**Hand-over note: arm for cell builder**

I visited a builder of assembly and machine-tending cells. They need a six-axis collaborative robot arm to fit into their own cells, where it handles parts beside people, without a fence. They expect to take 1,000 a year.

- It carries 7 kg, centred 100 mm beyond the tool face, in every pose. Reach is 900 mm from the shoulder axis to the wrist's bending axis. It must also pick from trays 250 mm from the base axis.
- The first three axes reach at least 200°/s, the last three 280°/s. The base and the last three turn at least 300° each way.
- The tool returns to within ±0.05 mm.
- Two fitters lift it in by hand, so it may weigh 36 kg at most. Its foot stays inside a 230 mm circle, cable exit aside.
- Their bench plates have four M8 threads and two 8 mm dowels, all on a 176 mm circle. Their tools have the ISO 9409-1-50-4-M6 face and an eight-pole M8 plug, and draw up to 1.5 A at 24 V.
- Their cabinet supplies 48 V through a 30 A fuse, and 60 A for a few seconds. Its 24 V rail stays on after an emergency stop. Usual work should take about 600 W.
- There is dust and coolant spray: IP54. Halls reach 40 °C. Nothing may run along the outside of the arm, where it would catch.
- Operators teach it by leading it by hand, and want controls at the tool.
- It must hold its load when the power fails. A trapped person must be freed without drive power.

For whoever designs it: we are a foundry and machine shop, and we assemble by hand. Our boring heads stop at about 80 mm. Wider bores are milled, and come out 0.1 mm looser.

## Design

**What the stretched arm asks of each joint**

The worst static pose is the arm stretched level. I split the 900 mm reach into an upper arm of 470 and a forearm of 430. The load's centre then lies up to 212 mm beyond the wrist's bending axis, J5, and so 1,112 mm from the shoulder axis, J2. The payload weighs 68.7 N and gives 76 N m at J2. The moving links, about 17 kg by estimate, add some 90, so J2 holds about 166 N m. By the same sum the elbow, J3, holds about 70, and J4 and J5 about 16 each.

Repeatability rules out ordinary planetary gears. A backlash of 3 arc minutes at J2 would be 1 mm at the load. I take strain wave gears, coaxial with frameless motors, so each joint is one hollow cylinder with the leads through its middle.

One drive size for all six would be simple, but the large one's gear, roller bearing, motor and brake weigh 3.9 kg and the medium one's 2.0. A large drive at J3 would add 9 N m at J2 and eat half its margin. The medium one at J2 fails outright, with 87 N m against 166. So there are three sizes:

| | Gear | Motor | Rated / peak |
|---|---|---|---|
| J1, J2 | size 32, 100:1 | 2.7 N m | 185 / 430 N m |
| J3 | size 25, 100:1 | 1.25 N m | 87 / 200 N m |
| J4, J5 | size 17, 80:1 | 0.42 N m | 23 / 56 N m |
| J6 | size 17, 50:1 | 0.42 N m | 15 / 42 N m |

The ratings are motor torque times ratio at 70% efficiency: 2.7 × 100 × 0.7 = 189, so 185 holds. At J2 that leaves 264 N m of the peak for acceleration.

**Keeping the tool in the base's plane**

The upper arm hangs beside the column, so it can swing past it, and the forearm can fold back beside the arm. If the elbow stood on the arm's outer side, its middle would lie 187 + 85 = 272 mm from the base's plane, and the wrist could never come nearer than that to the base axis. The trays are at 250, and only with the forearm hanging plumb could the tool swing nearer. So the elbow housing reaches back to the middle plane. The forearm steps sideways and holds the wrist from the far side, which brings the tool axis back into the plane.

In the wrist I would like J5 and J6 to cross, but each small drive is 80 mm across and 102 long. Stacked one beyond the other, they would put the load 276 mm from J5: 19 N m before the wrist's own weight, of 23 available. Instead the two barrels pass each other, 78 mm apart, in one housing. The tool face is then only 97.3 mm below J5.

The J4 drive could sit in the forearm, but its board would then lie within 10 mm of the barrel's end, with no room for its plugs or for leads to turn into the neck. It goes into a snout on the elbow housing, and the forearm's barrel is a sleeve over it. So column, elbow and wrist hold two drives each, and base, upper arm and forearm are plain shells on the outputs.

**Castings with loose bores**

All six links are A356, gravity die cast, as suits 1,000 a year. Only the base draws off a plain core; the others are hollow round sand cores, which the pressure of die casting would break. Their walls run from 3.5 mm at the wrist to 5 mm in the upper arm. Taken as a box 120 × 45 mm, the arm's closed middle sees 10 MPa in bending at 430 N m. Near its ends the cover openings cut the outer face, and webs 9 and 7 mm thick under the screw heads tie the walls. The stress round the openings is still to be worked out, fatigue included. At J2 sixteen M6 on an 80 mm circle join arm to drive. At peak each carries 430 / 0.04 / 16 = 670 N by friction, which needs 4.5 kN of preload at a coefficient of 0.15; class 8.8 gives about 9.

The bores for the two larger drives are beyond our boring heads, so they have 0.1 mm more play. The gear must not feel that. Both its halves have ground spigots in the rings of one crossed roller bearing, which also takes the tilting moment. The bearing alone centres the drive in its link, and a dowel in a clearance hole only keys it.

Motor housings, end shields, shafts and output flanges are turned. Each shaft's rear bearing lies between shoulders and circlips, because the wave generator pushes along the shaft. A stainless tube, bonded into the output flange, guards the leads and brings the output angle to the rear. There a 20 bit encoder reads it, one step being 7 µm at the load. A second encoder sits on the motor shaft. Motor current and the difference between the two let the controller sense a touch.

Covers and caps are moulded in PC-ABS. Gears, bearings, motors, brakes, encoders, seals and connectors are bought.

**Leads that turn with the joints**

Two power cores, a bus lead and an earth lead run from link to link through the drives. J1, J4, J5 and J6 turn 360° each way, so a lead fixed close to both ends of the tube would be wrung. There I grip the leads at one end only. At the other they slide through an open guard and lie loose up to a clip further on. That gives about 400 mm free at J1, J4 and J5, or 900°/m, but only 200 mm at J6, or 1,800°/m. J2 and J3 stay within half a turn each way, so their leads are gripped at both ends of the tube, which comes to about 1,200°/m. Jacketed torsion cable is good for about 360°/m. I use loose, finely stranded cores, and J6 goes first into a life test. But the bus lead is six cores in one, twisted 2.5 to 5 times those 360°/m: before release it needs separate cores or longer loose lengths.

Each joint has its own round drive board behind the motor. At J1 to J3 gap pads lead the bridges' heat through the encoder plate and motor housing into the casting.

**Putting it together**

Each drive is built and wired on the bench, then slid into its link from the seam, followed by its lip seal. Base, column, upper arm, elbow, forearm and wrist are joined in that order, with the arm's screws reached through the cover openings. The tool ring takes the socket, two buttons and the tool board before its flange closes it.

The boards of J2 and J3 are reached under their caps. The other four come out only with their drives, which then need a new lip seal. At J4 and J5 there is no height for upright power plugs, so those cores are soldered to the board and plug in at their far ends. I accept both for a slim arm.

**Check against the brief**

- Payload: met for holding, at 166 of 185 N m at J2, 70 of 87 at J3 and 16 of 23 at J4 and J5. J6's 15 N m allows the load 218 mm off its axis. J2's margin is only a tenth and rests on estimated link masses, so it is to be confirmed by weighing.
- Reach: met, 900 mm. Near trays: met. With the tool plumb over a tray, J5 is 172 mm from the base axis, and the elbow's 165° folds it to 124 mm from the shoulder axis.
- Speed: met by the windings, with 240, 240, 250, 325, 440 and 440°/s against 200 and 280. J5's motor then turns at 5,940 of its 6,200 rpm, so full speed under load is to be tested.
- Travel: met by the arm alone, 360° at J1, J4, J5 and J6, but missed at J5 with the load. A gripper much over 100 mm long meets the forearm's barrel before J5 has turned right round. A load centred 100 mm out ends beyond that, so the builder has to say whether J5 needs its 300° with it; that would take a longer forearm and, to spare J2, an upper arm shorter by as much. There are no hard stops. The limits are the controller's, and a runaway would wring the leads. These limits must become safety-rated and cut the power in time, or the castings need stops.
- Repeatability: to be tested.
- Mass: met, 32 of 36 kg. Foot: met, 206 of 230 mm.
- Bench, tool face and tool socket: met. Holes for four M8 and two 8 mm dowels lie on 176 mm, four M6 on 50 mm, and the eight-pole socket gives 1.5 A at 24 V.
- Supply: lifting the stretched arm at 240°/s takes 166 × 4.19 / 0.7 = 990 W, or 21 A, before the motor's losses. The motors' ratings add up to far more than 30 A, so the planner must limit their sum. The 600 W of usual work is to be tested.
- IP54: to be tested. Every joint has a lip seal, every cover a gasket, every cap a sponge strip, and the tool flange an O-ring. PC-ABS can crack in coolant, so covers and caps need a soak in the builder's, or another plastic.
- 40 °C: to be tested; if J2 can't hold 166 N m there, it needs a stronger motor.
- Nothing outside: met. Only the supply cable leaves, at the foot.
- Hand teaching: two buttons at the tool; the feel and the contact forces are to be tested.
- Beside people: not met at full speed, as J2 then swings the load at 4.19 × 1.112 = 4.7 m/s. Unless a safety scanner in the cell shows that nobody is near, the controller keeps the arm to a safely monitored lower speed, set by the contact tests, which costs cycle time.
- Power failure: met for holding, not yet for freeing. J2's spring-applied brake has the least to spare, and holds 3.2 × 101 = 323 N m against 166. A 24 V core in the bus lead lifts one brake at a time without drive power. The stretched arm would then drop on whoever is being freed. So the boards lift the brakes only in short pulses, and a helper pushes the arm up meanwhile, with 166 / 1.112 = 149 N at the load and the gear's friction on top; the pulses' length and the helper's effort are to be tested at full load. The tool's 24 V goes with the 48 V, so the builder must say whether their grippers hold on without it, and whether the release's 24 V outlasts a mains failure.

The castings' heavy drive seats and the base's flange may hide pores, so the first ones are X-rayed there.

**What holds up the release**

The monitored speed and the brakes' pulses are settings of the controller and the drive boards, and have no shape in the model that follows. Until the tests have set them, both hold up its release. So does the question about J5, as its answer may change the castings of forearm and upper arm, which the model still has at their present lengths. So do the bus lead, the travel limits and the stress round the arm's openings.

design.py (build123d, millimetres) builds the pieces and their assembly, and ends with product, the parts list, where each made piece names the folder of its shop programs. Its other words: bodies: what moves as one, the first standing still; joins: how the copies of a body hold; joints: a tree, each at 0 in the pose drawn; couples: gears, screws, belts and cables; cables: drawn only; order: each copy with the way it comes from, and how far; show: about six seconds of the product at work; stands: false if it is held, hung or bolted down; mounted: what a wall, door or bench holds; yearly: how many are made in a year; spec: the ratings, loads, sizes and flows of such a product; drives: what moves each axis; tools: tool points with their payload. Part 1 of 4:

FILE: design.py
"""Six-axis collaborative arm: 7 kg payload, 900 mm reach, 32 kg, IP54."""
import math
from collections import defaultdict
from functools import cache
from types import SimpleNamespace

from build123d import *


# ---------------------------------------------------------------- axes and pose
SHOULDER_HEIGHT = 326
UPPER_ARM_LENGTH = 470
FOREARM_LENGTH = 430
WRIST_OFFSET = 78  # J5 to J6
TOOL_DROP = 97.3  # J5 to the tool face
SHOULDER_ANGLE = -20  # from upright
ELBOW_ANGLE = 135  # from straight
J1_SEAM = 100  # above the floor
ARM_SEAM = 85  # J2 and J3, from the middle plane
J4_SEAM = 93  # from J3
J4_FACE = 170  # output face, from J3
J5_SEAM = 58  # from the middle plane
J6_SEAM = 61  # below J5
J6_FACE = 64  # output face, below J5
SEAM = 0.3  # each link stands back so far from a seam
LEAD_IN = 0.5
TICK_D, TICK_DEPTH, TICK_LENGTH = 2, 0.7, 6  # zero marks at the seams

# ---------------------------------------------------------------- cast links
COLUMN_WALL, UPPER_ARM_WALL, ELBOW_WALL, FOREARM_WALL, WRIST_WALL = 4.5, 5, 4, 4, 3.5
STOCK = 1.5  # on faces that are machined
BASE_R, BASE_RIM_R, BASE_RIM_H, BASE_FOOT_H, BASE_BLEND = 103, 98.5, 16, 22, 6
BASE_BORE_R, BASE_DRAFT = 70.5, 2
BASE_PCD, BASE_HOLE, BASE_SINK, BASE_SINK_Z = 176, 9, 15, 11  # four M8 to the bench
BASE_DOWEL, BASE_DOWEL_DEPTH = 8, 8
PLATE_D, PLATE_T, PLATE_RECESS, PLATE_PCD, PLATE_THREAD = 164, 2.5, 2.7, 155, 8  # its screws stand outside its seal
SPONGE_W, SPONGE_T, PLATE_STEP_R = 2, 1.5, 73  # the strip that seals plate and caps, and its step in the base
EARTH_X, EARTH_M, EARTH_TURN = 28, 4, 155  # the earth screw in the base's web
SUPPLY_Z, SUPPLY_D, SUPPLY_END, RELIEF_X, RELIEF_SINK = 9.5, 10, 168, 99, 15
SUPPLY_HOLE, RELIEF_SEAT, RELIEF_DEPTH, JACKET_END = 10.5, 12.5, 8, 52
CLAMP_X, CLAMP, CLAMP_PITCH, CLAMP_BORE, CLAMP_RIB, CLAMP_THREAD = 62, (8, 27, 1.2), 20, 9.4, 7, 7  # two saddles under two cast ribs
CONNECTOR_X, CONNECTOR, CONNECTOR_PITCH, CONNECTOR_EAR, CONNECTOR_PILLAR, CONNECTOR_ROWS = -54, (20, 40, 18), 30, 4, 40, (6, 13)  # hangs from the base's web
COLUMN_R, SHOULDER_R, SHOULDER_BLEND = 75.3, 75.7, 18
ELBOW_R, ELBOW_FLARE, ROLL_R, ELBOW_BLEND = 58.7, 0.012, 51, 24  # the elbow barrel grows toward its cap
SNOUT_R, SLEEVE_BORE_R, SLEEVE_GAP = 44, 46.5, 1.5  # the roll barrel turns round the elbow's snout
ROLL_END, ROLL_CROWN, ROLL_EDGE, NECK_BLEND, NECK_TAPER, NECK_END = 197, 600, 17, 27, 0.04, 70
J5_R, J6_R, WRIST_TAPER, WRIST_BLEND = 43.6, 43.5, 0.018, 20
POST_D, POST_ROOT, POST_THREAD = 9, 20, 8  # bosses for the cap screws
BRACKET_Z, BRACKET_REACH, BRACKET_FREE_R, WRIST_LEDGE_R = 44, 26, 33.5, 39.5  # in the wrist the bosses overhang the boards, on webs from the wall
HOOD_SCREW_Z, HOOD_LUG = 3.5, (5.5, 12, 17)


class Sizes(SimpleNamespace):
    """A set of named sizes."""
    __hash__ = object.__hash__


# The two flat links. side: which way the outer face looks; ends: (x, radius) of the two round ends; roof: (x, height of the outer face);
# band: half width of its flat middle at both ends; facet: fall beside the band; arch: (x, crown, height at 1.5 times the first end's radius) of the inner face.
UPPER_BEAM = Sizes(side=-1, seam=ARM_SEAM, ends=((0, 74.9), (UPPER_ARM_LENGTH, 58.2)), band=(39, 30), facet=0.25, edge=12, blend=24,
                   arch=((-130, 111, 195), (235, 119, 190), (600, 127, 185)),
                   roof=((-85, 164.5), (0, 179), (85, 186.5), (170, 187.5), (260, 187.5), (345, 187.5), (410, 187), (470, 180.5), (540, 164)))
FORE_BEAM = Sizes(side=1, seam=J5_SEAM, ends=((156, 48), (FOREARM_LENGTH, 42.5)), band=(24, 21), facet=0.22, edge=7, blend=9,
                  arch=((70, 88, 92), (125, 79, 96), (170, 65, 102), (215, 58, 106), (290, 58.5, 107), (365, 62, 107), (430, 65, 107), (510, 69, 107)),
                  roof=((98, 99.5), (156, 103), (220, 104), (295, 104), (370, 104), (430, 103), (482, 99.5)))

# ---------------------------------------------------------------- covers and caps
SHELL, SHELL_DRAFT, COVER_GAP = 2.2, 1.5, 0.4
COVER_M, WELL_D, WELL_WALL, FOOT_D = 2.5, 5.2, 1.4, 5.6
LEDGE, LEDGE_T, LUG_D = 5, 4.5, 8  # the seat under a flush cover
GASKET_T, GASKET_ROOM, GASKET_W = 1.5, 1, 4
COVER_RIB_DEPTH, COVER_RIB_RAMP = 8, 12  # the upper arm's covers have ribs that reach into their windows
DIMPLE_D, DIMPLE_DEPTH = 2, 0.8
ARM_COVER_TILT = 6


def floor_at(x, y, way, tilt=0):
    """The floor of a cover's recess on a flat link; its x axis points to the cover's straight edge."""
    out, turn = math.copysign(1, y), math.radians(tilt)
    return Plane((x, y, 0), (way * math.cos(turn), out * math.sin(turn), 0), (-way * math.sin(turn), out * math.cos(turn), 0))


# r: the round end; edge, half: place and half width of the straight edge; ribs: places of the cross ribs
SHOULDER_COVER = Sizes(floor=floor_at(0, -168, 1, ARM_COVER_TILT), r=63.5, edge=64, half=61.5, corner=12, screws=((-52, 0), (51, 51), (51, -51)), dimples=(), ribs=(-34, -14, 6, 26, 51))
ELBOW_COVER = Sizes(floor=floor_at(UPPER_ARM_LENGTH, -171, -1, ARM_COVER_TILT), r=47, edge=47, half=48, corner=9, screws=((-38, 0), (38, 39), (38, -39)), dimples=(), ribs=(-22, -4, 14))
NECK_COVER = Sizes(floor=floor_at(FORE_BEAM.ends[0][0], 94.5, 1), r=40, edge=33, half=39.5, corner=8, screws=((-32, 0), (25, 31.5), (25, -31.5)), dimples=((-24, 0), (20, 0)), ribs=())
WRIST_COVER = Sizes(floor=floor_at(FOREARM_LENGTH, 94.5, -1), r=35, edge=34, half=35.5, corner=8, screws=((-27, 0), (26, 27.5), (26, -27.5)), dimples=((-14, 0), (25, 14), (25, -14)), ribs=())
ROLL_COVER = Sizes(floor=Plane((ROLL_END - 5, 0, 0), (0, 1, 0), (1, 0, 0)), r=36, edge=None, screws=((-28, 0), (14, 24.25), (14, -24.25)), dimples=(), ribs=())

# A cap's z runs out along its barrel. r0: its radius at z = 0; top: height of its crown; slope: the crown's fall; rim: (x, z, corner radius) along its edge.
CAP_TAPER, CAP_GAP, WELL_FLOOR, CAP_RIB = 0.012, 1, 2, 1.1
SHOULDER_CAP = Sizes(frame=Plane((0, 0, 0), (0, 0, -1), (0, 1, 0)), r0=75.9, top=102, slope=11, crown=900, edge=24, rim=((-120, 23, 0), (-53, 23, 10), (-41, 71, 12), (120, 106.5, 0)),
                     screws=((-35, 53, 77), (-35, -53, 77), (52, 37, 94), (52, -37, 94)))
ELBOW_CAP = Sizes(frame=Plane((0, 0, 0), (1, 0, 0), (0, 1, 0)), r0=61, top=77, slope=12, crown=700, edge=19, rim=((-120, 28, 0), (120, 80, 0)),
                  screws=((36, 36, 67), (36, -36, 67), (-36, 36, 51), (-36, -36, 51)))
# The wrist's two have a bevel round the crown: its height, its lean, and the radius of its crease. webs: the way from each screw's boss to the wall; guides: angles of the ribs that locate it in the housing's bore
WRIST_CAP = Sizes(frame=Plane((0, 0, 0), (1, 0, 0), (0, -1, 0)), r0=43, top=60.5, slope=7, crown=500, edge=9, bevel=(11.5, 33, 3), rim=((-120, 16, 0), (120, 64, 0)),
                  screws=((28, 0, 52.5),), webs=(0,), guides=(92, 104, -92, -104), guide_r=39, hook=Pos(0, 0, 0))
WRIST_HOOD = Sizes(frame=Plane((WRIST_OFFSET, 0, 0), (1, 0, 0), (0, 0, 1)), r0=42.4, top=74.5, slope=-7, crown=300, edge=12, bevel=(13, 33, 3), rim=((-120, 84, 0), (22.5, 45, 9), (32, -2.5, 6), (120, -2.5, 0)),
                   screws=((20, 20, 63.5), (20, -20, 63.5)), webs=(120, -120), guides=(100, 112, -100, -112), guide_r=38.2, hook=Pos(1, 0, 30))
WRIST_CAPS = (WRIST_CAP, WRIST_HOOD)
# Each goes straight down onto its seal: opposite its screws a comb of spring fingers snaps under a milled lug. Lifting the far side swings them out again.
# Distances from the axis outward, and levels from the foot up
HOOK = Sizes(back=35.8, cast=37, nose=37.4, neck=37.8, lug=38, tip=38.8, groove=40.2, foot=18, land=0.5, catch=21.5, lug_top=30.5, roof=32.4, count=4, pitch=4, wide=19, cutter=(32, 8), slot=13)
POST_SOCKET, POST_SOCKET_DEPTH, POST_SOCKET_PLAY = 6, 2, 0.2  # a spigot under each of their screws enters a milled socket before the rim meets the seal, and keeps the fingers under the lug

# ---------------------------------------------------------------- tool end: ISO 9409-1-50-4-M6
TOOL_RING_END, TOOL_RING_EDGE, TOOL_WEB, TOOL_ROOM_R = 88.5, 1.5, 4.5, 31
TOOL_BOSS, TOOL_RECESS, TOOL_RECESS_DEPTH, TOOL_PCD, TOOL_M, TOOL_THREAD, TOOL_DOWEL, TOOL_DOWEL_DEPTH = 63, 31.5, 6.2, 50, 6, 10, 6, 7
TOOL_PLATE_D, TOOL_PLATE_T, TOOL_PLATE_PCD, TOOL_SPIGOT, TOOL_PLATE_THREAD = 81, 3.5, 72, 3, 7
TOOL_PIN, TOOL_PIN_LENGTH, TOOL_PIN_DEPTH, TOOL_CORD, TOOL_GROOVE = 3, 8, 5, 1, (1.4, 0.8)  # the flange's dowel and O-ring
TOOL_POCKET, TOOL_RELIEF = (36, 2), (58, 1)  # the flange is hollowed in two steps, for the leads and the power plug
TOOL_PILLAR, TOOL_POST, TOOL_STUD = 7, 9, 4  # in the ring, the board's pillars and the earth post
FITTING_Z = 75
CUP_D, CUP_LENGTH, CONTACT_CIRCLE, BUTTON_CUPS = 0.8, 3.5, 3.8, 5  # the solder cups behind socket and buttons
# bay: the radius to which the tool board is cut back behind it
SOCKET = Sizes(name="socket", m=10, sink=18, floor=37.5, length=10, flats=11, tail=0, bay=14)  # tightened from outside, with a socket spanner
BUTTON = Sizes(name="button", m=12, sink=16, floor=40, length=9, flats=9, tail=4, bay=15)  # tightened from inside, by a hexagon on its tail
FITTINGS = {"socket": (SOCKET, 90), "button_1": (BUTTON, 0), "button_2": (BUTTON, 270)}  # with their angles

# ---------------------------------------------------------------- drives
CLEARANCE = {2: 2.4, 2.5: 2.9, 3: 3.4, 4: 4.5, 5: 5.5, 6: 6.6}
HEAD = {2: 3.8, 2.5: 4.5, 3: 5.5, 4: 7, 5: 8.5, 6: 10}
PITCH = {2: 0.4, 2.5: 0.45, 3: 0.5, 4: 0.7, 5: 0.8, 6: 1, 10: 0.75, 12: 1}
CSK_HEAD, CSK_HOLE = 6.72, 6.9  # ISO 10642 M3
PLAY, DOWEL_GRIP, SEAT_GRIP = 0.03, 0.02, 0.01  # the play of pilots and bonded seats; a dowel's hole is reamed so much under; a bearing's seat on a shaft is ground so much over (k5)
REGISTER, SPLINE_SPIGOT, BRIM_SPIGOT = 0.02, 3, 1.5  # both halves of the gear have ground spigots in the roller bearing's rings: their play and lengths
EDGE_BREAK = 0.3
FLOAT = 0.4  # the rear bearing locates the motor shaft and the roller bearing the tube; the other two bearings can slide so far
CIRCLIP_PLAY, CIRCLIP_GAP, CIRCLIP_LAND = 0.05, 3, 1  # each ring of the rear bearing lies between a shoulder and a circlip: its play in the groove, its opening, and the metal beyond it in the end shield
SEAT_SCREWS, SPLINE_SCREWS, SEAT_DOWEL_ANGLE = 12, 16, 90  # the seat's dowel only keys the drive, in a clearance hole: the roller bearing alone centres it
FLEX_WALL, SPIGOT, HUB_H, BOARD_T = 0.6, 1.5, 4, 1.6
CUP_FLOOR, CUP_M, CUP_THREAD, CUP_COLLAR = 5, 3, 7, (1.2, 2)  # the encoder plate is a cup on four legs, round a collar on the end shield
HEAT_LAND, GAP_PAD, GAP_PAD_ROOM = (27, 38.5, 9), (8, 18, 1.2), 1  # the cup's land under the bridges: its two radii and the y where it ends
DRIVER_ROOM = 10  # the land is cut back so wide round the pillars, for a nut driver
RING_H, RING_NOSE, RING_PITCH, RING_THREAD, READER, READER_PITCH, AIR_GAP = 3.5, 2, 0.5, 2, (8, 16, 5), 11, 0.4
MOTOR_READER_ANGLE, OUTPUT_READER_ANGLE = 240, 300
PILLAR_START, CUP_START, SHIELD_START, BRAKE_START, NOTCH_ANGLE, NOTCH_W = 45, 57, 18, 60, 90, 12
GUARD_LENGTH, LINER_WALL, GRIP_T, GRIP_SQUEEZE = 5, 0.5, 2.5, 0.2
CLIP_T, CLIP_W, CLIP_EAR = 0.8, 7, 3.7  # the band clips that hold the far grips: thickness, width, and from the band to the screw
POST, TERMINAL_T, TERMINAL_BARREL = 6, 0.8, (3.9, 5)  # the earth posts in the links' webs, and the ring terminals


def drive_size(**sizes):
    """A drive's z is 0 at its seat in the link and rises toward the output; this adds the levels of its stack."""
    s = Sizes(**sizes)
    s.brim_top = s.flange_t + s.brim
    s.race_top = s.brim_top + s.race_h
    s.spline_z = s.race_top + 1
    s.spline_top = s.spline_z + s.spline_h
    s.face = s.spline_top + s.out_t
    s.lip_z = s.race_top + s.m + 0.5
    s.seam = s.lip_z + s.lip_h + 1
    s.cam_z = s.spline_top - 0.5 - s.cam_h
    s.stack_top = -1 - s.coil_h
    s.housing_end = -s.stack - 2 * s.coil_h - 2 - SPIGOT
    s.shield_z = s.housing_end + SPIGOT
    s.bearing_z = s.shield_z - s.rear_bearing[2]
    s.shield_end = s.bearing_z - 2.5
    s.groove_w = s.circlip[0] + CIRCLIP_PLAY
    s.shield_top = s.shield_z + s.groove_w + CIRCLIP_LAND
    s.plate_z = s.shield_end - s.leg
    s.plate_end = s.plate_z - CUP_FLOOR
    s.board_z = s.plate_end - s.board.pillar
    s.tube_end = s.plate_z - s.tail_bearing[2] - RING_NOSE - RING_H - 0.5
    s.cup_bore = s.brake_d + 2 * CUP_COLLAR[0]
    s.reader_r = (s.ring_d + READER[0]) / 2 + AIR_GAP
    s.gear_bore, s.pilot = s.od + s.ease, s.out_d + s.ease  # in the links; bores that are too wide for a boring head are milled, with more play
    s.spot_r = (s.out_pcd + HEAD[s.link_m]) / 2 + 0.4
    return s


BUS_LEAD, SIGNAL_LEAD, LEAD_BEND, SLACK_LAY = 2.5, 1.6, 3.1, 135  # diameters; the bend's radius in diameters; degrees that the leads wind to and fro in a tube
# The leads through a joint: diameters of the power and earth cores, the circle of their holes in the grips, and their coupling, with how far its ear stands aside and along
TRUNK = Sizes(name="Trunk", core=3.3, earth=3, circle=7, coupling=(36, 18, 9), ear=(12.5, 0), rating="30 A, 60 A for seconds")
BRANCH = Sizes(name="Wrist", core=2.2, earth=2.2, circle=4.8, coupling=(26, 12, 7), ear=(9.5, 9), rating="15 A")
COUPLING_EAR_T = 2


def radial(kind, r, angle, turn=0):
    """A plug, with its x, y and turn on a board that lies face down in the drive's frame."""
    return kind, r * math.cos(math.radians(angle)), -r * math.sin(math.radians(angle)), 90 - angle + turn


# bay: diameter and depth of the bays in the rim, through which the drive's own leads pass; posts: the pillar that carries the earth post; bridges: radius and angle of the three half bridges
# beneath: the plugs on its underside. The small board's motor plug hangs through a bay in the encoder plate, in line with the stator's leads, where a finger reaches it between the plate's legs
HEAVY_BOARD = Sizes(name="Large drive board", d=91, hole=14, pcd=84, m=3, pillar=10, bay=(16, 5), leads=TRUNK, posts={"in": 135, "out": 45}, bridges=((32, 38), (33.7, 90), (32, 142)), beneath=(), plugs=dict(
    power_in=radial("Supply plug", 34, 0), power_out=radial("Supply plug", 34, 180, 180), bus_in=radial("Bus plug", 34, -27), bus_out=radial("Bus plug", 34, 207), motor=radial("Phase plug", 20.5, 90),
    brake=radial("Brake plug", 33, 270), motor_encoder=radial("Signal plug", 34, 250), output_encoder=radial("Signal plug", 34, 290)))
LIGHT_BOARD = Sizes(name="Small drive board", d=62, hole=10, pcd=56, m=2.5, pillar=8, bay=(10, 2.6), leads=BRANCH, posts={"in": 225, "out": 45}, bridges=((17.5, 35), (21.5, 90), (17.5, 145)), beneath=("motor",), plugs=dict(
    power_in=radial("Power plug", 25, 12), power_out=radial("Power plug", 25, 168, 180), bus_in=radial("Bus plug", 24, -18), bus_out=radial("Bus plug", 24, 198), motor=radial("Motor plug", 27.4, 90),
    brake=radial("Brake plug", 20, 270), motor_encoder=radial("Signal plug", 22, 243), output_encoder=radial("Signal plug", 22, 297)))
# The tool board faces the ring's open end, and its plugs lie flat. Its bays clear the earth post, and the terminals and leads of socket and buttons
TOOL_BOARD = Sizes(name="Tool board", d=60, hole=14, pcd=53, m=COVER_M, screws=(30, 135, 210, 315), post_bay=8, fitting_bay=12, beneath=(), plugs=dict(
    power_in=("Tool power plug", -27.3, 0, 90), bus_in=("Tool bus plug", -11, 15, 30), socket=("Tool plug", 14, 14.5, -90), button_1=("Button plug", 19, -10, 180), button_2=("Button plug", 10, -19, -90)))
PIN_HOLES = {7.2: 3.6, 6.5: 2.6, 5: 1.8, 3.5: 1.9}  # of the high-current plugs, by pitch
# poles, pitch, length, width, height when mated, rating. The wrist's 15 A plugs have the sizes of XT30UPB, MR30PB and XT30PW, with their cable halves and solder cups
UPRIGHT_PLUGS = {"Supply plug": (2, 7.2, 16, 8.2, 16, TRUNK.rating), "Phase plug": (3, 6.5, 20, 8, 14, TRUNK.rating),
                 "Power plug": (2, 5, 10.2, 5.2, 19.5, f"{BRANCH.rating}, XT30 upright"), "Motor plug": (3, 3.5, 12.2, 5.2, 19.5, f"{BRANCH.rating}, MR30 upright"),
                 "Bus plug": (6, 1.25, 10, 4, 6, "1 A"), "Signal plug": (4, 1.25, 7.5, 4, 6, "1 A"), "Brake plug": (2, 1.25, 5, 4, 6, "1 A")}
FLAT_PLUGS = {"Tool power plug": (2, 5, 10.2, 23, 5.2, f"{BRANCH.rating}, XT30 flat"), "Tool bus plug": (6, 1.25, 10, 6, 4.5, "1 A"), "Tool plug": (8, 1.25, 12.5, 6, 4.5, "1.5 A"), "Button plug": (2, 1.25, 5, 6, 4.5, "1 A")}
PLUG_AHEAD, PLUG_ANCHORS = {"Tool power plug": 10.5}, (11, 10, 1)  # how far its middle lies before its pins; its two anchor pins: how far apart, how far before, and their holes
MOTOR_PLUG_BAY, TAIL_RISE = (16, 29), 7  # in the small encoder plate: its width and the radius of its centre; how far a soldered core stands straight over its board
PLUGS = UPRIGHT_PLUGS | FLAT_PLUGS

# circlip: thickness and width of the flat-wire circlips, Seeger SW and SB; grooves: their diameters on the shaft and in the end shield
LARGE = drive_size(
    name="Large", gear=32, od=142, ease=0.1, pcd=132, m=5, link_m=6, link_n=16, flange_t=6, brim=4, race_h=24, race_d=115, race_bore=88, flex_d=81, seat_bore=120, seat_t=12,
    spline_d=110, spline_h=14, spline_pcd=100, out_d=120, out_t=12, out_pcd=80, lip_h=7, web=9, web_hole=46, post_r=49.5, coupling_pillar=30,
    cam_h=15, cam_pcd=46, cam_m=4, cam_n=6, shaft_bore=28, collar_d=55, collar_h=7, seal=(55, 63, 5), flats=36,
    front_bearing=(35, 47, 7), rear_bearing=(40, 52, 7), tail_bearing=(25, 32, 4), tube_bore=22, circlip=(1.5, 2.3), grooves=(39, 53.5),
    stator_d=85, stack=26, coil_h=5.5, gap_d=63, rotor_bore=51, torque=2.7, housing_d=99, shield_d=99, shield_pcd=92,
    brake_d=76, brake_h=19, brake_pcd=68, brake_torque=3.2, motor_core=3.3, motor_watts=1150, rpm=4400, ring_d=52, leg=25, leg_gap=35, board=HEAVY_BOARD,
    screws=dict(seat=45, hold=30, spline=30, link=20, cam=16, shield=16, brake=25, cup=35),
    grams=dict(flexspline=330, spline=440, cam=340, outer=870, inner=720, stack=329, coils=185, rotor=213, brake=470, disc=45))
MEDIUM = drive_size(
    name="Medium", gear=25, od=110, ease=0.1, pcd=102, m=4, link_m=5, link_n=14, flange_t=5, brim=3.5, race_h=19, race_d=88, race_bore=68, flex_d=63, seat_bore=93, seat_t=9,
    spline_d=85, spline_h=10, spline_pcd=77, out_d=90, out_t=10, out_pcd=56, lip_h=6, web=7, web_hole=34, post_r=36.5, coupling_pillar=40,
    cam_h=11, cam_pcd=34, cam_m=3, cam_n=6, shaft_bore=20, collar_d=42, collar_h=6, seal=(42, 52, 4), flats=27,
    front_bearing=(25, 37, 7), rear_bearing=(30, 42, 7), tail_bearing=(17, 23, 4), tube_bore=14, circlip=(1.5, 2.3), grooves=(29, 43.2),
    stator_d=70, stack=18, coil_h=5, gap_d=51, rotor_bore=40, torque=1.25, housing_d=82, shield_d=91, shield_pcd=76,
    brake_d=66, brake_h=17, brake_pcd=60, brake_torque=1.5, motor_core=2.2, motor_watts=540, rpm=4400, ring_d=42, leg=25, leg_gap=30, board=HEAVY_BOARD,
    screws=dict(seat=35, hold=25, spline=25, link=16, cam=12, shield=16, brake=25, cup=35),
    grams=dict(flexspline=150, spline=185, cam=160, outer=430, inner=320, stack=161, coils=110, rotor=113, brake=330, disc=32))
SMALL = drive_size(
    name="Small", gear=17, od=80, ease=0, pcd=74, m=3, link_m=4, link_n=10, flange_t=4, brim=3, race_h=16, race_d=63, race_bore=47, flex_d=43, seat_bore=66, seat_t=8,
    spline_d=60, spline_h=6.5, spline_pcd=54, out_d=65, out_t=8, out_pcd=38, lip_h=4, web=6, web_hole=24, post_r=26.5, coupling_pillar=10,
    cam_h=8, cam_pcd=23, cam_m=2, cam_n=4, shaft_bore=14.5, collar_d=28, collar_h=5, seal=(28, 35, 4), flats=18,
    front_bearing=(17, 26, 5), rear_bearing=(20, 27, 4), tail_bearing=(12, 18, 4), tube_bore=10, circlip=(1.2, 1.75), grooves=(19.2, 28),
    stator_d=50, stack=14, coil_h=4, gap_d=35, rotor_bore=26, torque=0.42, housing_d=62, shield_d=62, shield_pcd=56,
    brake_d=48, brake_h=14, brake_pcd=42, brake_torque=0.6, motor_core=1.6, motor_watts=260, rpm=6200, ring_d=30, leg=20.5, leg_gap=23, board=LIGHT_BOARD,
    screws=dict(seat=30, hold=20, spline=16, link=12, cam=10, shield=10, brake=20, cup=30),
    grams=dict(flexspline=62, spline=65, cam=60, outer=215, inner=145, stack=69, coils=43, rotor=49, brake=135, disc=13))

# ---------------------------------------------------------------- where the links stand, and the drives in them
PLACE = {"base": Location(), "column": Pos(0, 0, SHOULDER_HEIGHT)}
PLACE["upper arm"] = PLACE["column"] * Rot(0, SHOULDER_ANGLE - 90, 0)
PLACE["elbow"] = PLACE["forearm"] = PLACE["upper arm"] * Pos(UPPER_ARM_LENGTH, 0, 0) * Rot(0, ELBOW_ANGLE, 0)
PLACE["wrist"] = Pos((PLACE["forearm"] * Pos(FOREARM_LENGTH, 0, 0)).position)
PLACE["tool"] = PLACE["wrist"] * Pos(WRIST_OFFSET, 0, 0) * Rot(180, 0, 0)
WRIST_ANGLE = 180 - SHOULDER_ANGLE - ELBOW_ANGLE
DOWN, NEAR, FAR, AHEAD, BACK, UPWARD = (0, 0, -1), (0, -1, 0), (0, 1, 0), (1, 0, 0), (-1, 0, 0), (0, 0, 1)

# rated, peak: the motor's torque times the ratio at 70% efficiency, within what the gear bears. travel: the controller's limit; there are no hard stops
# seat: the drive's frame in the link that holds it; out: the same frame in the link on its output
# through: whether the leads through the tube come in to the board or go out from it; lay: how their pattern is turned at the board; post: the angle of the earth post in the web
J1 = Sizes(name="J1", size=LARGE, ratio=100, rated=185, peak=430, speed=240, travel=360, pose=0, holder="column", driven="base", through="in", lay=0, post=120,
           seat=Plane((0, 0, J1_SEAM - SHOULDER_HEIGHT + LARGE.seam), BACK, DOWN), out=Plane((0, 0, J1_SEAM + LARGE.seam), AHEAD, DOWN))
J2 = Sizes(name="J2", size=LARGE, ratio=100, rated=185, peak=430, speed=240, travel=179, pose=SHOULDER_ANGLE, holder="column", driven="upper arm", through="out", lay=0, post=240,
           seat=Plane((0, LARGE.seam - ARM_SEAM, 0), DOWN, NEAR), out=Plane((0, LARGE.seam - ARM_SEAM, 0), AHEAD, NEAR))
J3 = Sizes(name="J3", size=MEDIUM, ratio=100, rated=87, peak=200, speed=250, travel=165, pose=ELBOW_ANGLE, holder="elbow", driven="upper arm", through="in", lay=0, post=240,
           seat=Plane((0, MEDIUM.seam - ARM_SEAM, 0), BACK, NEAR), out=Plane((UPPER_ARM_LENGTH, MEDIUM.seam - ARM_SEAM, 0), BACK, NEAR))
J4 = Sizes(name="J4", size=SMALL, ratio=80, rated=23, peak=56, speed=325, travel=360, pose=0, holder="elbow", driven="forearm", through="out", lay=0, post=120,
           seat=Plane((J4_FACE - SMALL.face, 0, 0), UPWARD, AHEAD), out=Plane((J4_FACE - SMALL.face, 0, 0), FAR, AHEAD))
J5 = Sizes(name="J5", size=SMALL, ratio=80, rated=23, peak=56, speed=440, travel=360, pose=WRIST_ANGLE, holder="wrist", driven="forearm", through="in", lay=0, post=240,
           seat=Plane((0, J5_SEAM - SMALL.seam, 0), (-1, 0, 1), FAR), out=Plane((FOREARM_LENGTH, J5_SEAM - SMALL.seam, 0), BACK, FAR))
J6 = Sizes(name="J6", size=SMALL, ratio=50, rated=15, peak=42, speed=440, travel=360, pose=0, holder="wrist", driven="tool", through="out", lay=45, post=240,
           seat=Plane((WRIST_OFFSET, 0, SMALL.face - J6_FACE), BACK, DOWN), out=Plane((0, 0, J6_FACE - SMALL.face), AHEAD, UPWARD))
JOINTS, COUPLED = (J1, J2, J3, J4, J5, J6), (J2, J3, J5)  # under the covers of these three the leads part at a coupling
TAILS = dict.fromkeys((J4, J5), ("power_in", "power_out"))  # J3's drive and the wrist cap stand too near these boards for upright power plugs: the cores are soldered into their holes, and plug in at their far ends
# Four joints turn a whole turn each way. There the leads are gripped at one end of the tube only: at the other they slide through an open guard, and lie loose up to a grip far out in the link.
# That leaves them about 400 free at J1, J4 and J5 and 200 at J6, with bends that give as they twist. web: the joint on whose web that grip and the earth post stand (J6's grip stands on its board).
# From there: screw, turn, pillar: the grip's clip; way: the corners of the loose length; run: its last corner, along the clip's axis
LOOPS = {J1: Sizes(web=J1, screw=(-44, -28), turn=-90, pillar=30, run=18, way=((0, 0, 20), (0, 46, 20), (33, 33, 22), (46, 0, 24), (33, -33, 26), (5, -48, 29))),
         J4: Sizes(web=J5, screw=(25.4, 7.5), turn=0, pillar=8, run=170, way=((246, 0, -72), (249, 0, 9))),
         J5: Sizes(web=J5, screw=(25.4, -7.5), turn=180, pillar=8, run=-60, way=((0, 0, 9), (160, 2, 9), (160, -21, 9))),
         J6: Sizes(web=J6, screw=(LIGHT_BOARD.pcd / math.sqrt(8),) * 2, turn=135, pillar=20, run=-8, way=((0, 0, 21), (-11, -17, 21), (-1, -31, 21), (14, -25, 21)))}


# ================================================================ helpers
UP, FLIP = (Align.CENTER, Align.CENTER, Align.MIN), Rot(180, 0, 0)


def circle_of(d, count, start=0):
    """Points on a bolt circle."""
    turns = [math.radians(start + 360 * k / count) for k in range(count)]
    return [(d / 2 * math.cos(t), d / 2 * math.sin(t)) for t in turns]


def turned(profile, plane=Plane.XY):
    """A body turned about a plane's z from a half section of (radius, z)."""
    with BuildPart() as body:
        with BuildSketch(Plane(plane.origin, plane.x_dir, -plane.y_dir)):
            Polygon(*profile, align=None)
        revolve(axis=Axis(plane.origin, plane.z_dir))
    return body.part


def rod(plane, z0, z1, r0, r1=None):
    """A cylinder or cone on a plane's z."""
    return turned([(0, z0), (r0, z0), (r1 or r0, z1), (0, z1)], plane)


def sleeve(bore, d, z0, z1):
    return turned([(bore / 2, z0), (d / 2, z0), (d / 2, z1), (bore / 2, z1)])


def drills(points, d, z0, z1, plane=Plane.XY):
    """The holes of a pattern, as bodies to take away."""
    return [Solid.make_cylinder(d / 2, abs(z1 - z0), Plane(plane.from_local_coords((x, y, min(z0, z1))), plane.x_dir, plane.z_dir)) for x, y in points]


def tapped(points, m, z, depth, plane=Plane.XY):
    """Blind threads from z, each with its tap drill's run-out."""
    return drills(points, m, z, z + depth, plane) + drills(points, m - PITCH[m], z + depth, z + depth + math.copysign(2 * PITCH[m], depth), plane)


def crossings(part):
    """The edges along which barrels run into each other."""
    return part.edges().filter_by(GeomType.BSPLINE)


def tick(plane, z, r, way, angle=0):
    """A zero mark that starts at a seam."""
    return drills(circle_of(2 * (r + TICK_D / 2 - TICK_DEPTH), 1, angle), TICK_D, z - way, z + way * TICK_LENGTH, plane)


# ================================================================ outer bodies; with a wall, the room inside
ALONG_Y = Plane((0, 0, 0), UPWARD, FAR)
ALONG_X = Plane((0, 0, 0), NEAR, AHEAD)
RUN_OUT, PRINT = 125, 25  # barrels are drawn past their ends, and cut to length


@cache
def column_body(wall=0):
    with BuildPart() as body:
        add(rod(ALONG_Y, -RUN_OUT, RUN_OUT, SHOULDER_R - wall))
        add(rod(Plane((0, 0, 0), FAR, DOWN), 0, SHOULDER_HEIGHT - J1_SEAM + PRINT, COLUMN_R - wall))
        fillet(crossings(body), SHOULDER_BLEND + wall)
    return body.part


@cache
def elbow_body(wall=0):
    snout, step = (SNOUT_R - wall, J4_SEAM - 2 * wall) if wall else (SNOUT_R + STOCK, J4_SEAM + STOCK)
    with BuildPart() as body:
        add(rod(Plane((0, -ARM_SEAM, 0), BACK, FAR), -PRINT, 2 * ARM_SEAM + PRINT, ELBOW_R - ELBOW_FLARE * PRINT - wall, ELBOW_R + ELBOW_FLARE * (2 * ARM_SEAM + PRINT) - wall))
        add(turned([(0, 0), (ROLL_R - wall, 0), (ROLL_R - wall, step), (snout, step + 3), (snout, J4_FACE + PRINT), (0, J4_FACE + PRINT)], ALONG_X))
        fillet(crossings(body), ELBOW_BLEND - 2 * wall)
    return body.part


@cache
def wrist_body(wall=0):
    reach = J5_SEAM + PRINT
    with BuildPart() as body:
        add(rod(Plane((0, 0, 0), BACK, FAR), -reach, reach, J5_R + reach * WRIST_TAPER - wall, J5_R - reach * WRIST_TAPER - wall))
        add(rod(WRIST_HOOD.frame.offset(-J6_SEAM), -PRINT, 2 * J6_SEAM + PRINT, J6_R + PRINT * CAP_TAPER - wall, J6_R - (2 * J6_SEAM + PRINT) * CAP_TAPER - wall))
        fillet(crossings(body), WRIST_BLEND + wall)
        split(bisect_by=ALONG_Y)
        mirror(about=ALONG_Y)
    return body.part


def roof_section(beam, x, height):
    """Across a flat link: a slightly crowned band between two facets."""
    (x0, r0), (x1, _) = beam.ends
    band = beam.band[0] + (beam.band[1] - beam.band[0]) * (x - x0) / (x1 - x0)
    reach, crown, ease = r0 + 20, band / 40, 2.5
    fall = lambda z: height - crown - beam.facet * (z - band)
    with BuildSketch(Plane((x, 0, 0), (0, 0, -beam.side), AHEAD)) as section:
        with BuildLine():
            top = ThreePointArc((ease - band, height - crown + ease / 20), (0, height), (band - ease, height - crown + ease / 20))
            for way in (1, -1):
                facet = Line((way * (band + ease), fall(band + ease)), (way * reach, fall(reach)))
                Spline(top @ (way > 0), facet @ 0, tangents=((top % (way > 0)) * way, facet % 0))
            Polyline((reach, fall(reach)), (reach, 0), (-reach, 0), (-reach, fall(reach)))
        make_face()
    return section.sketch


@cache
def beam_slab(beam, wall=0):
    """A flat link's outline, from the seam to its outer face."""
    (x0, r0), (x1, r1) = [(x, r - wall) for x, r in beam.ends]
    lean = (r0 - r1) / (x1 - x0)
    (ax, az), (bx, bz) = [(x + r * lean, r * math.sqrt(1 - lean**2)) for x, r in ((x0, r0), (x1, r1))]
    with BuildPart() as slab:
        with BuildSketch(Plane((0, 0, 0), AHEAD, (0, beam.side, 0)).offset(beam.seam - PRINT + 1)):
            with BuildLine():
                ThreePointArc((ax, az), (x0 - r0, 0), (ax, -az))
                Line((ax, -az), (bx, -bz))
                ThreePointArc((bx, -bz), (x1 + r1, 0), (bx, bz))
                Line((bx, bz), (ax, az))
            make_face()
        extrude(amount=RUN_OUT + PRINT)
        loft([roof_section(beam, x, height - wall) for x, height in beam.roof], mode=Mode.INTERSECT)
        sides = slab.faces().filter_by(GeomType.BSPLINE, reverse=True)
        fillet([e for face in sides for e in face.edges() if e.geom_type == GeomType.BSPLINE], max(beam.edge - wall, 2.5))
    return slab.part


def arch_section(beam, x, crown, edge):
    """Across a flat link's inner face, drawn wider than the link."""
    reach = 1.5 * beam.ends[0][1]
    with BuildSketch(Plane((x, 0, 0), (0, 0, -beam.side), AHEAD)) as section:
        with BuildLine():
            ThreePointArc((-reach, edge), (0, crown), (reach, edge))
            Polyline((reach, edge), (reach, edge + 60), (-reach, edge + 60), (-reach, edge))
        make_face()
    return section.sketch


@cache
def roll_body(wall=0):
    """The roll barrel, and the neck that leads sideways into the forearm's beam. Their blend has one radius all round"""
    x, r = FORE_BEAM.ends[0]
    with BuildPart() as body:
        add(rod(ALONG_X, J4_SEAM - PRINT, ROLL_END + 45, ROLL_R - wall))
        add(rod(Plane((x, NECK_END, 0), BACK, FAR), -NECK_END, 40, r + NECK_END * NECK_TAPER - 0.2 - wall, r - 40 * NECK_TAPER - 0.2 - wall))
        fillet(crossings(body), NECK_BLEND)
        with Locations((ROLL_END - ROLL_CROWN, 0, 0)):
            Sphere(ROLL_CROWN - wall, rotation=(0, 0, 180), mode=Mode.INTERSECT)
        fillet(body.faces().filter_by(GeomType.SPHERE).edges().filter_by_position(Axis.Y, -ROLL_R, NECK_END + 30), ROLL_EDGE - wall)
    return body.part


@cache
def beam_body(beam, wall=0):
    """A flat link: the slab with its arched inner face, which blends into the joints' barrels."""
    barrels = [rod(Plane((x, 0, 0), AHEAD if x else BACK, (0, beam.side, 0)), beam.seam - PRINT, beam.arch[0][2] + 20, r + 0.2 - wall) for x, r in beam.ends]
    outline = beam_slab(beam, wall)
    if beam is FORE_BEAM:
        barrels[0] = roll_body(wall)
        outline += Solid.make_box(ROLL_END + 60, 2 * NECK_END, 2 * NECK_END, Plane((0, -NECK_END, -NECK_END)))
    with BuildPart() as body:
        loft([arch_section(beam, x, crown + wall, edge + wall) for x, crown, edge in beam.arch])
        add(barrels)
        inner_face = max(body.faces().filter_by(GeomType.BSPLINE), key=lambda face: len(face.inner_wires()))
        fillet([edge for wire in inner_face.inner_wires() for edge in wire.edges()], beam.blend)
        add(outline, mode=Mode.INTERSECT)
    return body.part


@cache
def cap_body(cap, wall=0):
    """A cap's barrel with its sloping crown, before the rim is cut."""
    low, edge = min(z for _, z, _ in cap.rim) - 10, cap.edge
    with BuildPart() as body:
        add(rod(Plane.XY, low, RUN_OUT, cap.r0 - low * CAP_TAPER - wall, cap.r0 - RUN_OUT * CAP_TAPER - wall))
        if cap in WRIST_CAPS:
            high, lean, edge = cap.bevel
            r, narrows = cap.r0 - (cap.top - high) * CAP_TAPER - wall / math.cos(math.radians(lean)), math.tan(math.radians(lean))
            add(rod(Plane(Pos(0, 0, cap.top - high) * Rot(0, -cap.slope, 0)), -RUN_OUT, 2 * high, r + RUN_OUT * narrows, r - 2 * high * narrows), mode=Mode.INTERSECT)
            fillet(crossings(body), cap.edge - wall)
        with Locations(Pos(0, 0, cap.top) * Rot(0, -cap.slope, 0) * Pos(0, 0, -cap.crown)):
            Sphere(cap.crown - wall, rotation=(90, 0, -90), mode=Mode.INTERSECT)
        fillet(body.faces().filter_by(GeomType.SPHERE).edges(), edge - wall)
    return body.part


@cache
def past_rim(cap, gap=0):
    """All that lies beyond a cap's rim."""
    with BuildPart() as room:
        with BuildSketch(Plane.XZ) as side:
            Polygon(*[(x, z) for x, z, _ in cap.rim], (cap.rim[-1][0], 2 * RUN_OUT), (cap.rim[0][0], 2 * RUN_OUT), align=None)
            for x, z, corner in cap.rim[1:-1]:
                fillet(side.vertices().sort_by_distance((x, z, 0))[0], corner)
            if gap:
                offset(amount=-gap)
        extrude(amount=RUN_OUT, both=True)
    return room.part


# ================================================================ features that the links share
def seat_holes(s):
    return circle_of(s.pcd, SEAT_SCREWS, 180 / SEAT_SCREWS)


def link_holes(s):
    return circle_of(s.out_pcd, s.link_n, 180 / s.link_n)


def dowel_hole(s):
    return circle_of(s.out_pcd, 1)


def seat_dowel(s):
    return circle_of(s.pcd, 1, SEAT_DOWEL_ANGLE)


def web_of(joint):
    return LOOPS[joint].web if joint in LOOPS else joint


def coupling_hole(joint):
    """With the coupling's turn: at J5 it lies across the link, behind the tube."""
    r, (aside, along) = joint.size.post_r, joint.size.board.leads.ear
    return ((-math.sqrt(r**2 - along**2), along), 90) if joint is J5 else ((math.sqrt(r**2 - aside**2), aside), 0)


def post_holes(joint):
    """In the web on a joint's output: for the earth posts, and for the pillars of the far grips and the coupling."""
    served = [other for other in JOINTS if web_of(other) is joint]
    return ([circle_of(2 * joint.size.post_r, 1, other.post)[0] for other in served] + [LOOPS[other].screw for other in served if other in LOOPS and other is not J6]
            + [coupling_hole(joint)[0]] * (joint in COUPLED))


def seat_wall(joint, r):
    """The metal round a drive's seat."""
    return rod(joint.seat, -joint.size.seat_t, RUN_OUT, r)


def seat_core(joint, mouth):
    """A drive's seat as cast, and all beyond its mouth."""
    s = joint.size
    return turned([(0, -s.seat_t - 1), (s.seat_bore / 2, -s.seat_t - 1), (s.seat_bore / 2, STOCK), (s.od / 2 - STOCK, STOCK), (s.od / 2 - STOCK, mouth + STOCK),
                   (s.od, mouth + STOCK), (s.od, mouth + RUN_OUT), (0, mouth + RUN_OUT)], joint.seat)

def seat_cuts(joint, mouth):
    """Bores for the gear and the lip seal, the end face, and the threads and the dowel's hole in the seat."""
    s = joint.size
    r, seal, end = s.gear_bore / 2, s.od / 2 + 0.5, mouth - SEAM
    bore = turned([(0, 0), (r, 0), (r, s.lip_z - EDGE_BREAK), (r + EDGE_BREAK, s.lip_z), (seal, s.lip_z), (seal, end - LEAD_IN), (seal + LEAD_IN, end),
                   (0.65 * s.od, end), (0.65 * s.od, end + 5), (0, end + 5)], joint.seat)
    key, (x, y) = CLEARANCE[s.m] / 2, seat_dowel(s)[0]
    keyhole = turned([(0, 0), (key + EDGE_BREAK, 0), (key, -EDGE_BREAK), (key, -s.seat_t - 0.5), (0, -s.seat_t - 0.5)], Plane(joint.seat.location * Pos(x, y)))
    return [bore, keyhole, *drills(seat_holes(s), s.m, 1, -s.seat_t - 0.5, joint.seat)]


def web_wall(joint, r):
    """The metal of the web that is screwed to a drive's output."""
    return rod(joint.out, -RUN_OUT, joint.size.face + joint.size.web + 1, r)


def web_core(joint, mouth, r):
    s = joint.size
    return turned([(0, mouth - RUN_OUT), (r, mouth - RUN_OUT), (r, mouth - STOCK), (s.out_d / 2 - STOCK, mouth - STOCK), (s.out_d / 2 - STOCK, s.face - STOCK),
                   (s.web_hole / 2, s.face - STOCK), (s.web_hole / 2, s.face + s.web + 2), (0, s.face + s.web + 2)], joint.out)


def web_cuts(joint, mouth, r):
    """End face, pilot, holes for screws, dowel and posts, and the spot face under the heads."""
    s = joint.size
    pilot, end, top = s.pilot / 2, mouth + SEAM, s.face + s.web
    return [turned([(0, end - 5), (r, end - 5), (r, end), (pilot + LEAD_IN, end), (pilot, end + LEAD_IN), (pilot, s.face), (0, s.face)], joint.out),
            rod(joint.out, top, top + 2, s.spot_r), *drills(post_holes(joint), 3, s.face - 1, top + 2, joint.out),
            *drills(link_holes(s), CLEARANCE[s.link_m], s.face - 1, top + 1, joint.out), *drills(dowel_hole(s), s.m, s.face - 1, top + 1, joint.out)]


@cache
def cover_outline(cover, inset=0):
    with BuildSketch() as outline:
        if cover.edge:
            r, half = cover.r - inset, cover.half - inset
            with BuildLine():
                ThreePointArc((0, r), (-r, 0), (0, -r))
                FilletPolyline((0, -r), (cover.edge - inset, -half), (cover.edge - inset, half), (0, r), radius=max(cover.corner - inset, 2))
            make_face()
        else:
            Circle(cover.r - inset)
    return outline.sketch


def cover_ledge(cover):
    """The plate under a flush cover."""
    if cover.edge:
        return Solid.make_box(cover.edge + LEDGE + 100, 200, 40, Plane(cover.floor.from_local_coords((-100, -100, -LEDGE_T)), cover.floor.x_dir, cover.floor.z_dir))
    return rod(cover.floor, -LEDGE_T, 20, ROLL_R)


def cover_window(cover):
    """The opening in that plate, with a lug for each screw."""
    with BuildPart() as window:
        with BuildSketch(cover.floor.offset(-LEDGE_T - 1)):
            add(cover_outline(cover, LEDGE))
            for x, y in cover.screws:
                way = Vector(x, y).normalized() if abs(x) != abs(y) and not (cover.edge and x > 0) else Vector(1, math.copysign(1, y)).normalized()
                with Locations((x, y)):
                    SlotCenterPoint(way * 5, (0, 0), LUG_D, mode=Mode.SUBTRACT)
        extrude(amount=LEDGE_T + 1 + 2 * STOCK)
    return window.part


def cover_recess(cover):
    with BuildPart() as recess:
        extrude(cover.floor * cover_outline(cover, -COVER_GAP), amount=25, dir=cover.floor.z_dir)
    return [recess.part, *drills(cover.screws, COVER_M, 1, -LEDGE_T - 0.5, cover.floor)]


def cap_opening(cap):
    return cap.frame.location * (past_rim(cap) & rod(Plane.XY, -20, 2 * RUN_OUT, cap.r0 + 4))


def cap_posts(cap):
    """Bosses for a cap's screws, and the webs that tie them to the wall."""
    posts, webs = [], []
    for x, y, top in cap.screws:
        posts += drills([(x, y)], POST_D, top - POST_ROOT, top + STOCK, cap.frame)
        webs.append(Solid.make_box(16, POST_D - 2, POST_ROOT + 4, Plane((0, 1 - POST_D / 2, 1 - POST_ROOT))).moved(cap.frame.location * Pos(x, y, top) * Rot(0, 0, math.degrees(math.atan2(y, x)))))
    return posts, webs


def post_cuts(cap):
    sockets = [rod(Plane(cap.frame.location * Pos(x, y)), top - POST_SOCKET_DEPTH, top, POST_SOCKET / 2) for x, y, top in cap.screws if cap in WRIST_CAPS]
    return sockets + [cut for x, y, top in cap.screws for cut in (*drills([(x, y)], POST_D + 1, top, top + 3, cap.frame), *tapped([(x, y)], COVER_M, top, -POST_THREAD, cap.frame))]


# ================================================================ links
BASE_WEB = J1_SEAM + LARGE.seam - LARGE.face - LARGE.web
BASE_HOLES, BASE_DOWELS, PLATE_HOLES = circle_of(BASE_PCD, 4, 45), circle_of(BASE_PCD, 2, 90), circle_of(PLATE_PCD, 6, 30)
CONNECTOR_HOLES = [(CONNECTOR_X, way * CONNECTOR_PITCH / 2) for way in (1, -1)]
CLAMP_HOLES = [(CLAMP_X, way * CLAMP_PITCH / 2) for way in (1, -1)]
RELIEF, CLAMP_Z = Plane((RELIEF_X, 0, SUPPLY_Z), FAR, AHEAD), SUPPLY_Z + CLAMP[2]
PLATE_STEP_Z = PLATE_RECESS + GASKET_ROOM
BASE_ROOM = [(0, 0), (BASE_BORE_R, 0), (BASE_BORE_R - (BASE_WEB - 5) * math.tan(math.radians(BASE_DRAFT)), BASE_WEB - 5), (BASE_BORE_R - 7, BASE_WEB - 1), (0, BASE_WEB - 1)]


def clamp_ribs():
    """They run down the base's wall, either side of the supply cable."""
    with BuildPart() as ribs:
        with BuildSketch(Plane.XY.offset(CLAMP_Z)):
            for x, y in CLAMP_HOLES:
                with Locations(((x + BASE_BORE_R - 2) / 2, y)):
                    SlotCenterToCenter(BASE_BORE_R - 2 - x, CLAMP_RIB)
        extrude(amount=BASE_WEB - CLAMP_Z, taper=-BASE_DRAFT / 2)
    return ribs.part


def make_base():
    s, top = LARGE, J1_SEAM - SEAM
    with BuildPart() as base:
        with BuildSketch(Plane.XZ) as half:
            Polygon((s.web_hole / 2, PLATE_RECESS), (PLATE_D / 2 + 0.2, PLATE_RECESS), (PLATE_D / 2 + 0.2, 0), (BASE_R, 0), (BASE_R, 3), (BASE_RIM_R, BASE_RIM_H), (COLUMN_R, BASE_FOOT_H),
                    (COLUMN_R, top), (s.web_hole / 2, top), align=None)
            fillet(half.vertices().sort_by_distance((COLUMN_R, BASE_FOOT_H, 0))[0], BASE_BLEND)
        revolve(axis=Axis.Z)
        add([turned(BASE_ROOM), rod(Plane.XY, 0, PLATE_STEP_Z, PLATE_STEP_R)], mode=Mode.SUBTRACT)
        add(clamp_ribs())
        add(tapped(CLAMP_HOLES, 3, CLAMP_Z, CLAMP_THREAD), mode=Mode.SUBTRACT)
        add(drills([(EARTH_X, 0)], EARTH_M, BASE_WEB - 1, BASE_WEB + s.web) + drills(CONNECTOR_HOLES, 3, BASE_WEB - 1, BASE_WEB + s.web), mode=Mode.SUBTRACT)
        add(web_cuts(J1, s.seam, BASE_R)[1:], mode=Mode.SUBTRACT)
        add(turned([(0, top), (s.pilot / 2 + LEAD_IN, top), (s.pilot / 2, top - LEAD_IN), (s.pilot / 2, BASE_WEB + s.web), (0, BASE_WEB + s.web)]), mode=Mode.SUBTRACT)
        add(drills(BASE_HOLES, BASE_HOLE, 0, BASE_SINK_Z) + drills(BASE_HOLES, BASE_SINK, BASE_SINK_Z, 30), mode=Mode.SUBTRACT)
        add(drills(BASE_DOWELS, BASE_DOWEL, 0, BASE_DOWEL_DEPTH) + tapped(PLATE_HOLES, 3, PLATE_RECESS, PLATE_THREAD), mode=Mode.SUBTRACT)
        add([rod(RELIEF, 0, 10, RELIEF_SINK / 2), rod(RELIEF, -RELIEF_DEPTH, 0, RELIEF_SEAT / 2), rod(RELIEF, BASE_BORE_R - RELIEF_X - 1, 0, SUPPLY_HOLE / 2)], mode=Mode.SUBTRACT)
        add(tick(Plane.XY, top, COLUMN_R, -1), mode=Mode.SUBTRACT)
    return base.part


def make_base_plate():
    with BuildPart() as plate:
        Cylinder(PLATE_D / 2, PLATE_T, align=UP)
        with Locations(Plane.XY.reverse()), Locations(*[(x, -y) for x, y in PLATE_HOLES]):
            CounterSinkHole(CLEARANCE[3] / 2, CSK_HOLE / 2, counter_sink_angle=90)
    return plate.part


def make_base_seal():
    with BuildPart() as strip:
        add(sleeve(2 * (PLATE_STEP_R - SPONGE_W - 0.2), 2 * (PLATE_STEP_R - 0.2), -SPONGE_T, 0))
    return strip.part


@cache
def column_hollow():
    posts, webs = cap_posts(SHOULDER_CAP)
    with BuildPart() as hollow:
        add(column_body(COLUMN_WALL))
        add([seat_wall(J1, SHOULDER_R), seat_wall(J2, SHOULDER_R), *webs], mode=Mode.SUBTRACT)
        add([seat_core(J1, LARGE.seam), seat_core(J2, LARGE.seam), cap_opening(SHOULDER_CAP)])
        add(posts, mode=Mode.SUBTRACT)
    return hollow.part


def make_column():
    with BuildPart() as column:
        add(column_body())
        add(column_hollow(), mode=Mode.SUBTRACT)
        for joint, r, mark in ((J1, COLUMN_R, 180), (J2, SHOULDER_R, 90)):
            add(seat_cuts(joint, LARGE.seam), mode=Mode.SUBTRACT)
            add(tick(joint.seat, LARGE.seam - SEAM, r, -1, mark), mode=Mode.SUBTRACT)
        add(post_cuts(SHOULDER_CAP), mode=Mode.SUBTRACT)
    return column.part


@cache
def upper_arm_hollow():
    with BuildPart() as hollow:
        add(beam_body(UPPER_BEAM, UPPER_ARM_WALL))
        add([web_wall(J2, 110), web_wall(J3, 100), cover_ledge(SHOULDER_COVER), cover_ledge(ELBOW_COVER)], mode=Mode.SUBTRACT)
        add([web_core(J2, LARGE.seam, 110), web_core(J3, MEDIUM.seam, 100), cover_window(SHOULDER_COVER), cover_window(ELBOW_COVER)])
    return hollow.part


def make_upper_arm():
    with BuildPart() as arm:
        add(beam_body(UPPER_BEAM))
        add(upper_arm_hollow(), mode=Mode.SUBTRACT)
        for joint, (_, r), cover, mark in zip((J2, J3), UPPER_BEAM.ends, (SHOULDER_COVER, ELBOW_COVER), (270, 90)):
            add(web_cuts(joint, joint.size.seam, r + 10), mode=Mode.SUBTRACT)
            add(cover_recess(cover), mode=Mode.SUBTRACT)
            add(tick(joint.out, joint.size.seam + SEAM, r, 1, mark), mode=Mode.SUBTRACT)
    return arm.part


J4_MOUTH = J4_SEAM - J4_FACE + SMALL.face  # the sleeve's end, in the drive's frame
SLEEVE_FLOOR = SMALL.seam + SLEEVE_GAP


@cache
def elbow_hollow():
    posts, webs = cap_posts(ELBOW_CAP)
    with BuildPart() as hollow:
        add(elbow_body(ELBOW_WALL))
        add([seat_wall(J3, ELBOW_R), seat_wall(J4, ROLL_R), *webs], mode=Mode.SUBTRACT)
        add([seat_core(J3, MEDIUM.seam), seat_core(J4, SMALL.seam), cap_opening(ELBOW_CAP)])
        add(posts, mode=Mode.SUBTRACT)
    return hollow.part


def make_elbow_housing():
    with BuildPart() as elbow:
        add(elbow_body())
        add(elbow_hollow(), mode=Mode.SUBTRACT)
        add(seat_cuts(J3, MEDIUM.seam) + seat_cuts(J4, SMALL.seam), mode=Mode.SUBTRACT)
        add(turned([(SNOUT_R, J4_SEAM - SEAM), (ROLL_R + 5, J4_SEAM - SEAM), (ROLL_R + 5, J4_FACE), (SNOUT_R, J4_FACE)], ALONG_X), mode=Mode.SUBTRACT)
        add(post_cuts(ELBOW_CAP), mode=Mode.SUBTRACT)
        add(tick(J3.seat, MEDIUM.seam - SEAM, ELBOW_R, -1, 180), mode=Mode.SUBTRACT)
        add(tick(J4.seat, J4_MOUTH - SEAM, ROLL_R, -1, 180), mode=Mode.SUBTRACT)
    return elbow.part


@cache
def forearm_hollow():
    with BuildPart() as hollow:
        add(beam_body(FORE_BEAM, FOREARM_WALL))
        add([web_wall(J4, ROLL_R - 0.5), web_wall(J5, 50), *[cover_ledge(cover) for cover in (NECK_COVER, WRIST_COVER, ROLL_COVER)]], mode=Mode.SUBTRACT)
        add([web_core(J4, SLEEVE_FLOOR + STOCK, SLEEVE_BORE_R), rod(J4.out, -RUN_OUT, J4_MOUTH - STOCK, 2 * ROLL_R), web_core(J5, SMALL.seam, 70)])
        add([cover_window(cover) for cover in (NECK_COVER, WRIST_COVER, ROLL_COVER)])
    return hollow.part


def make_forearm():
    with BuildPart() as arm:
        add(beam_body(FORE_BEAM))
        add(forearm_hollow(), mode=Mode.SUBTRACT)
        add(rod(J4.out, J4_MOUTH - 5, J4_MOUTH + SEAM, ROLL_R + 6), mode=Mode.SUBTRACT)
        add(web_cuts(J4, SLEEVE_FLOOR - SEAM, SLEEVE_BORE_R - 1) + web_cuts(J5, SMALL.seam, 50), mode=Mode.SUBTRACT)
        for cover in (NECK_COVER, WRIST_COVER, ROLL_COVER):
            add(cover_recess(cover), mode=Mode.SUBTRACT)
        add(tick(J4.out, J4_MOUTH + SEAM, ROLL_R, 1, 270) + tick(J5.out, SMALL.seam + SEAM, FORE_BEAM.ends[1][1], 1, 270), mode=Mode.SUBTRACT)
    return arm.part


J5_SEAM_R, J6_MOUTH = J5_R - J5_SEAM * WRIST_TAPER, SMALL.face - J6_FACE + J6_SEAM
HOOD_SCREW = Plane((WRIST_OFFSET + WRIST_HOOD.r0 - 0.8, 0, HOOD_SCREW_Z), FAR, AHEAD)


def hood_lug():
    """Takes the screw in the hood's skirt."""
    thick, wide, high = HOOD_LUG
    face = WRIST_HOOD.r0 - SHELL - 0.2
    with BuildPart() as lug:
        add(turned([(face - thick, -high), (face + 2, -high), (face + 2, -4), (face, -4), (face - 0.1, high / 2), (face - thick, high / 2)], WRIST_HOOD.frame))
        with Locations((WRIST_OFFSET + face, 0, 0)):
            Box(face, wide, 3 * high, mode=Mode.INTERSECT)
    return lug.part


def hook_frame(cap):
    """x points from the cap's axis toward its hooks."""
    return cap.frame.location * cap.hook * Rot(0, 0, 180)


def hook_lug(cap):
    """As cast. A wrist cap snaps under it."""
    with BuildPart() as lug:
        with Locations(hook_frame(cap) * Pos(HOOK.cast, 0, HOOK.catch - 3)):
            Box(HOOK.lug - HOOK.cast + WRIST_WALL + 1, HOOK.wide, HOOK.lug_top - HOOK.catch + 3, align=(Align.MIN, Align.CENTER, Align.MIN))
    return lug.part


def hook_groove(cap):
    """The lug's underside and its face, as the one cutter leaves them."""
    d, wide = HOOK.cutter
    with BuildPart() as groove:
        for reach, amount in ((HOOK.groove, -wide), (HOOK.lug, HOOK.lug_top - HOOK.catch + 0.5)):
            with BuildSketch(Plane(hook_frame(cap) * Pos(reach - d / 2, 0, HOOK.catch))):
                SlotCenterToCenter(HOOK.slot, d, rotation=90)
            extrude(amount=amount)
    return groove.part


@cache
def wrist_brackets(cap):
    """The bosses for a wrist cap's screws, on webs that stay under the rim where they near it. Where the barrels' blend leaves the cap's seal in the air, a ledge carries it."""
    with BuildPart() as brackets:
        for (x, y, top), way in zip(cap.screws, cap.webs):
            with Locations(Pos(x, y, BRACKET_Z) * Rot(0, 0, way)):
                Box(BRACKET_REACH, POST_D - 2, top - BRACKET_Z - 2, align=(Align.MIN, Align.CENTER, Align.MIN))
        if cap is WRIST_CAP:
            add(sleeve(2 * WRIST_LEDGE_R, 2 * (J5_R + 5), BRACKET_Z, cap.top))
        add(past_rim(cap) - rod(Plane.XY, 0, RUN_OUT, BRACKET_FREE_R), mode=Mode.SUBTRACT)
        add([rod(Plane((x, y, 0)), BRACKET_Z, top + STOCK, POST_D / 2) for x, y, top in cap.screws])
    return cap.frame.location * brackets.part


@cache
def wrist_hollow():
    with BuildPart() as hollow:
        add(wrist_body(WRIST_WALL))
        add([seat_wall(J5, J5_R), seat_wall(J6, J6_R)], mode=Mode.SUBTRACT)
        add([seat_core(J5, SMALL.seam), seat_core(J6, J6_MOUTH), cap_opening(WRIST_CAP), cap_opening(WRIST_HOOD)])
        add([hood_lug(), *map(hook_lug, WRIST_CAPS), *map(wrist_brackets, WRIST_CAPS)], mode=Mode.SUBTRACT)
    return hollow.part
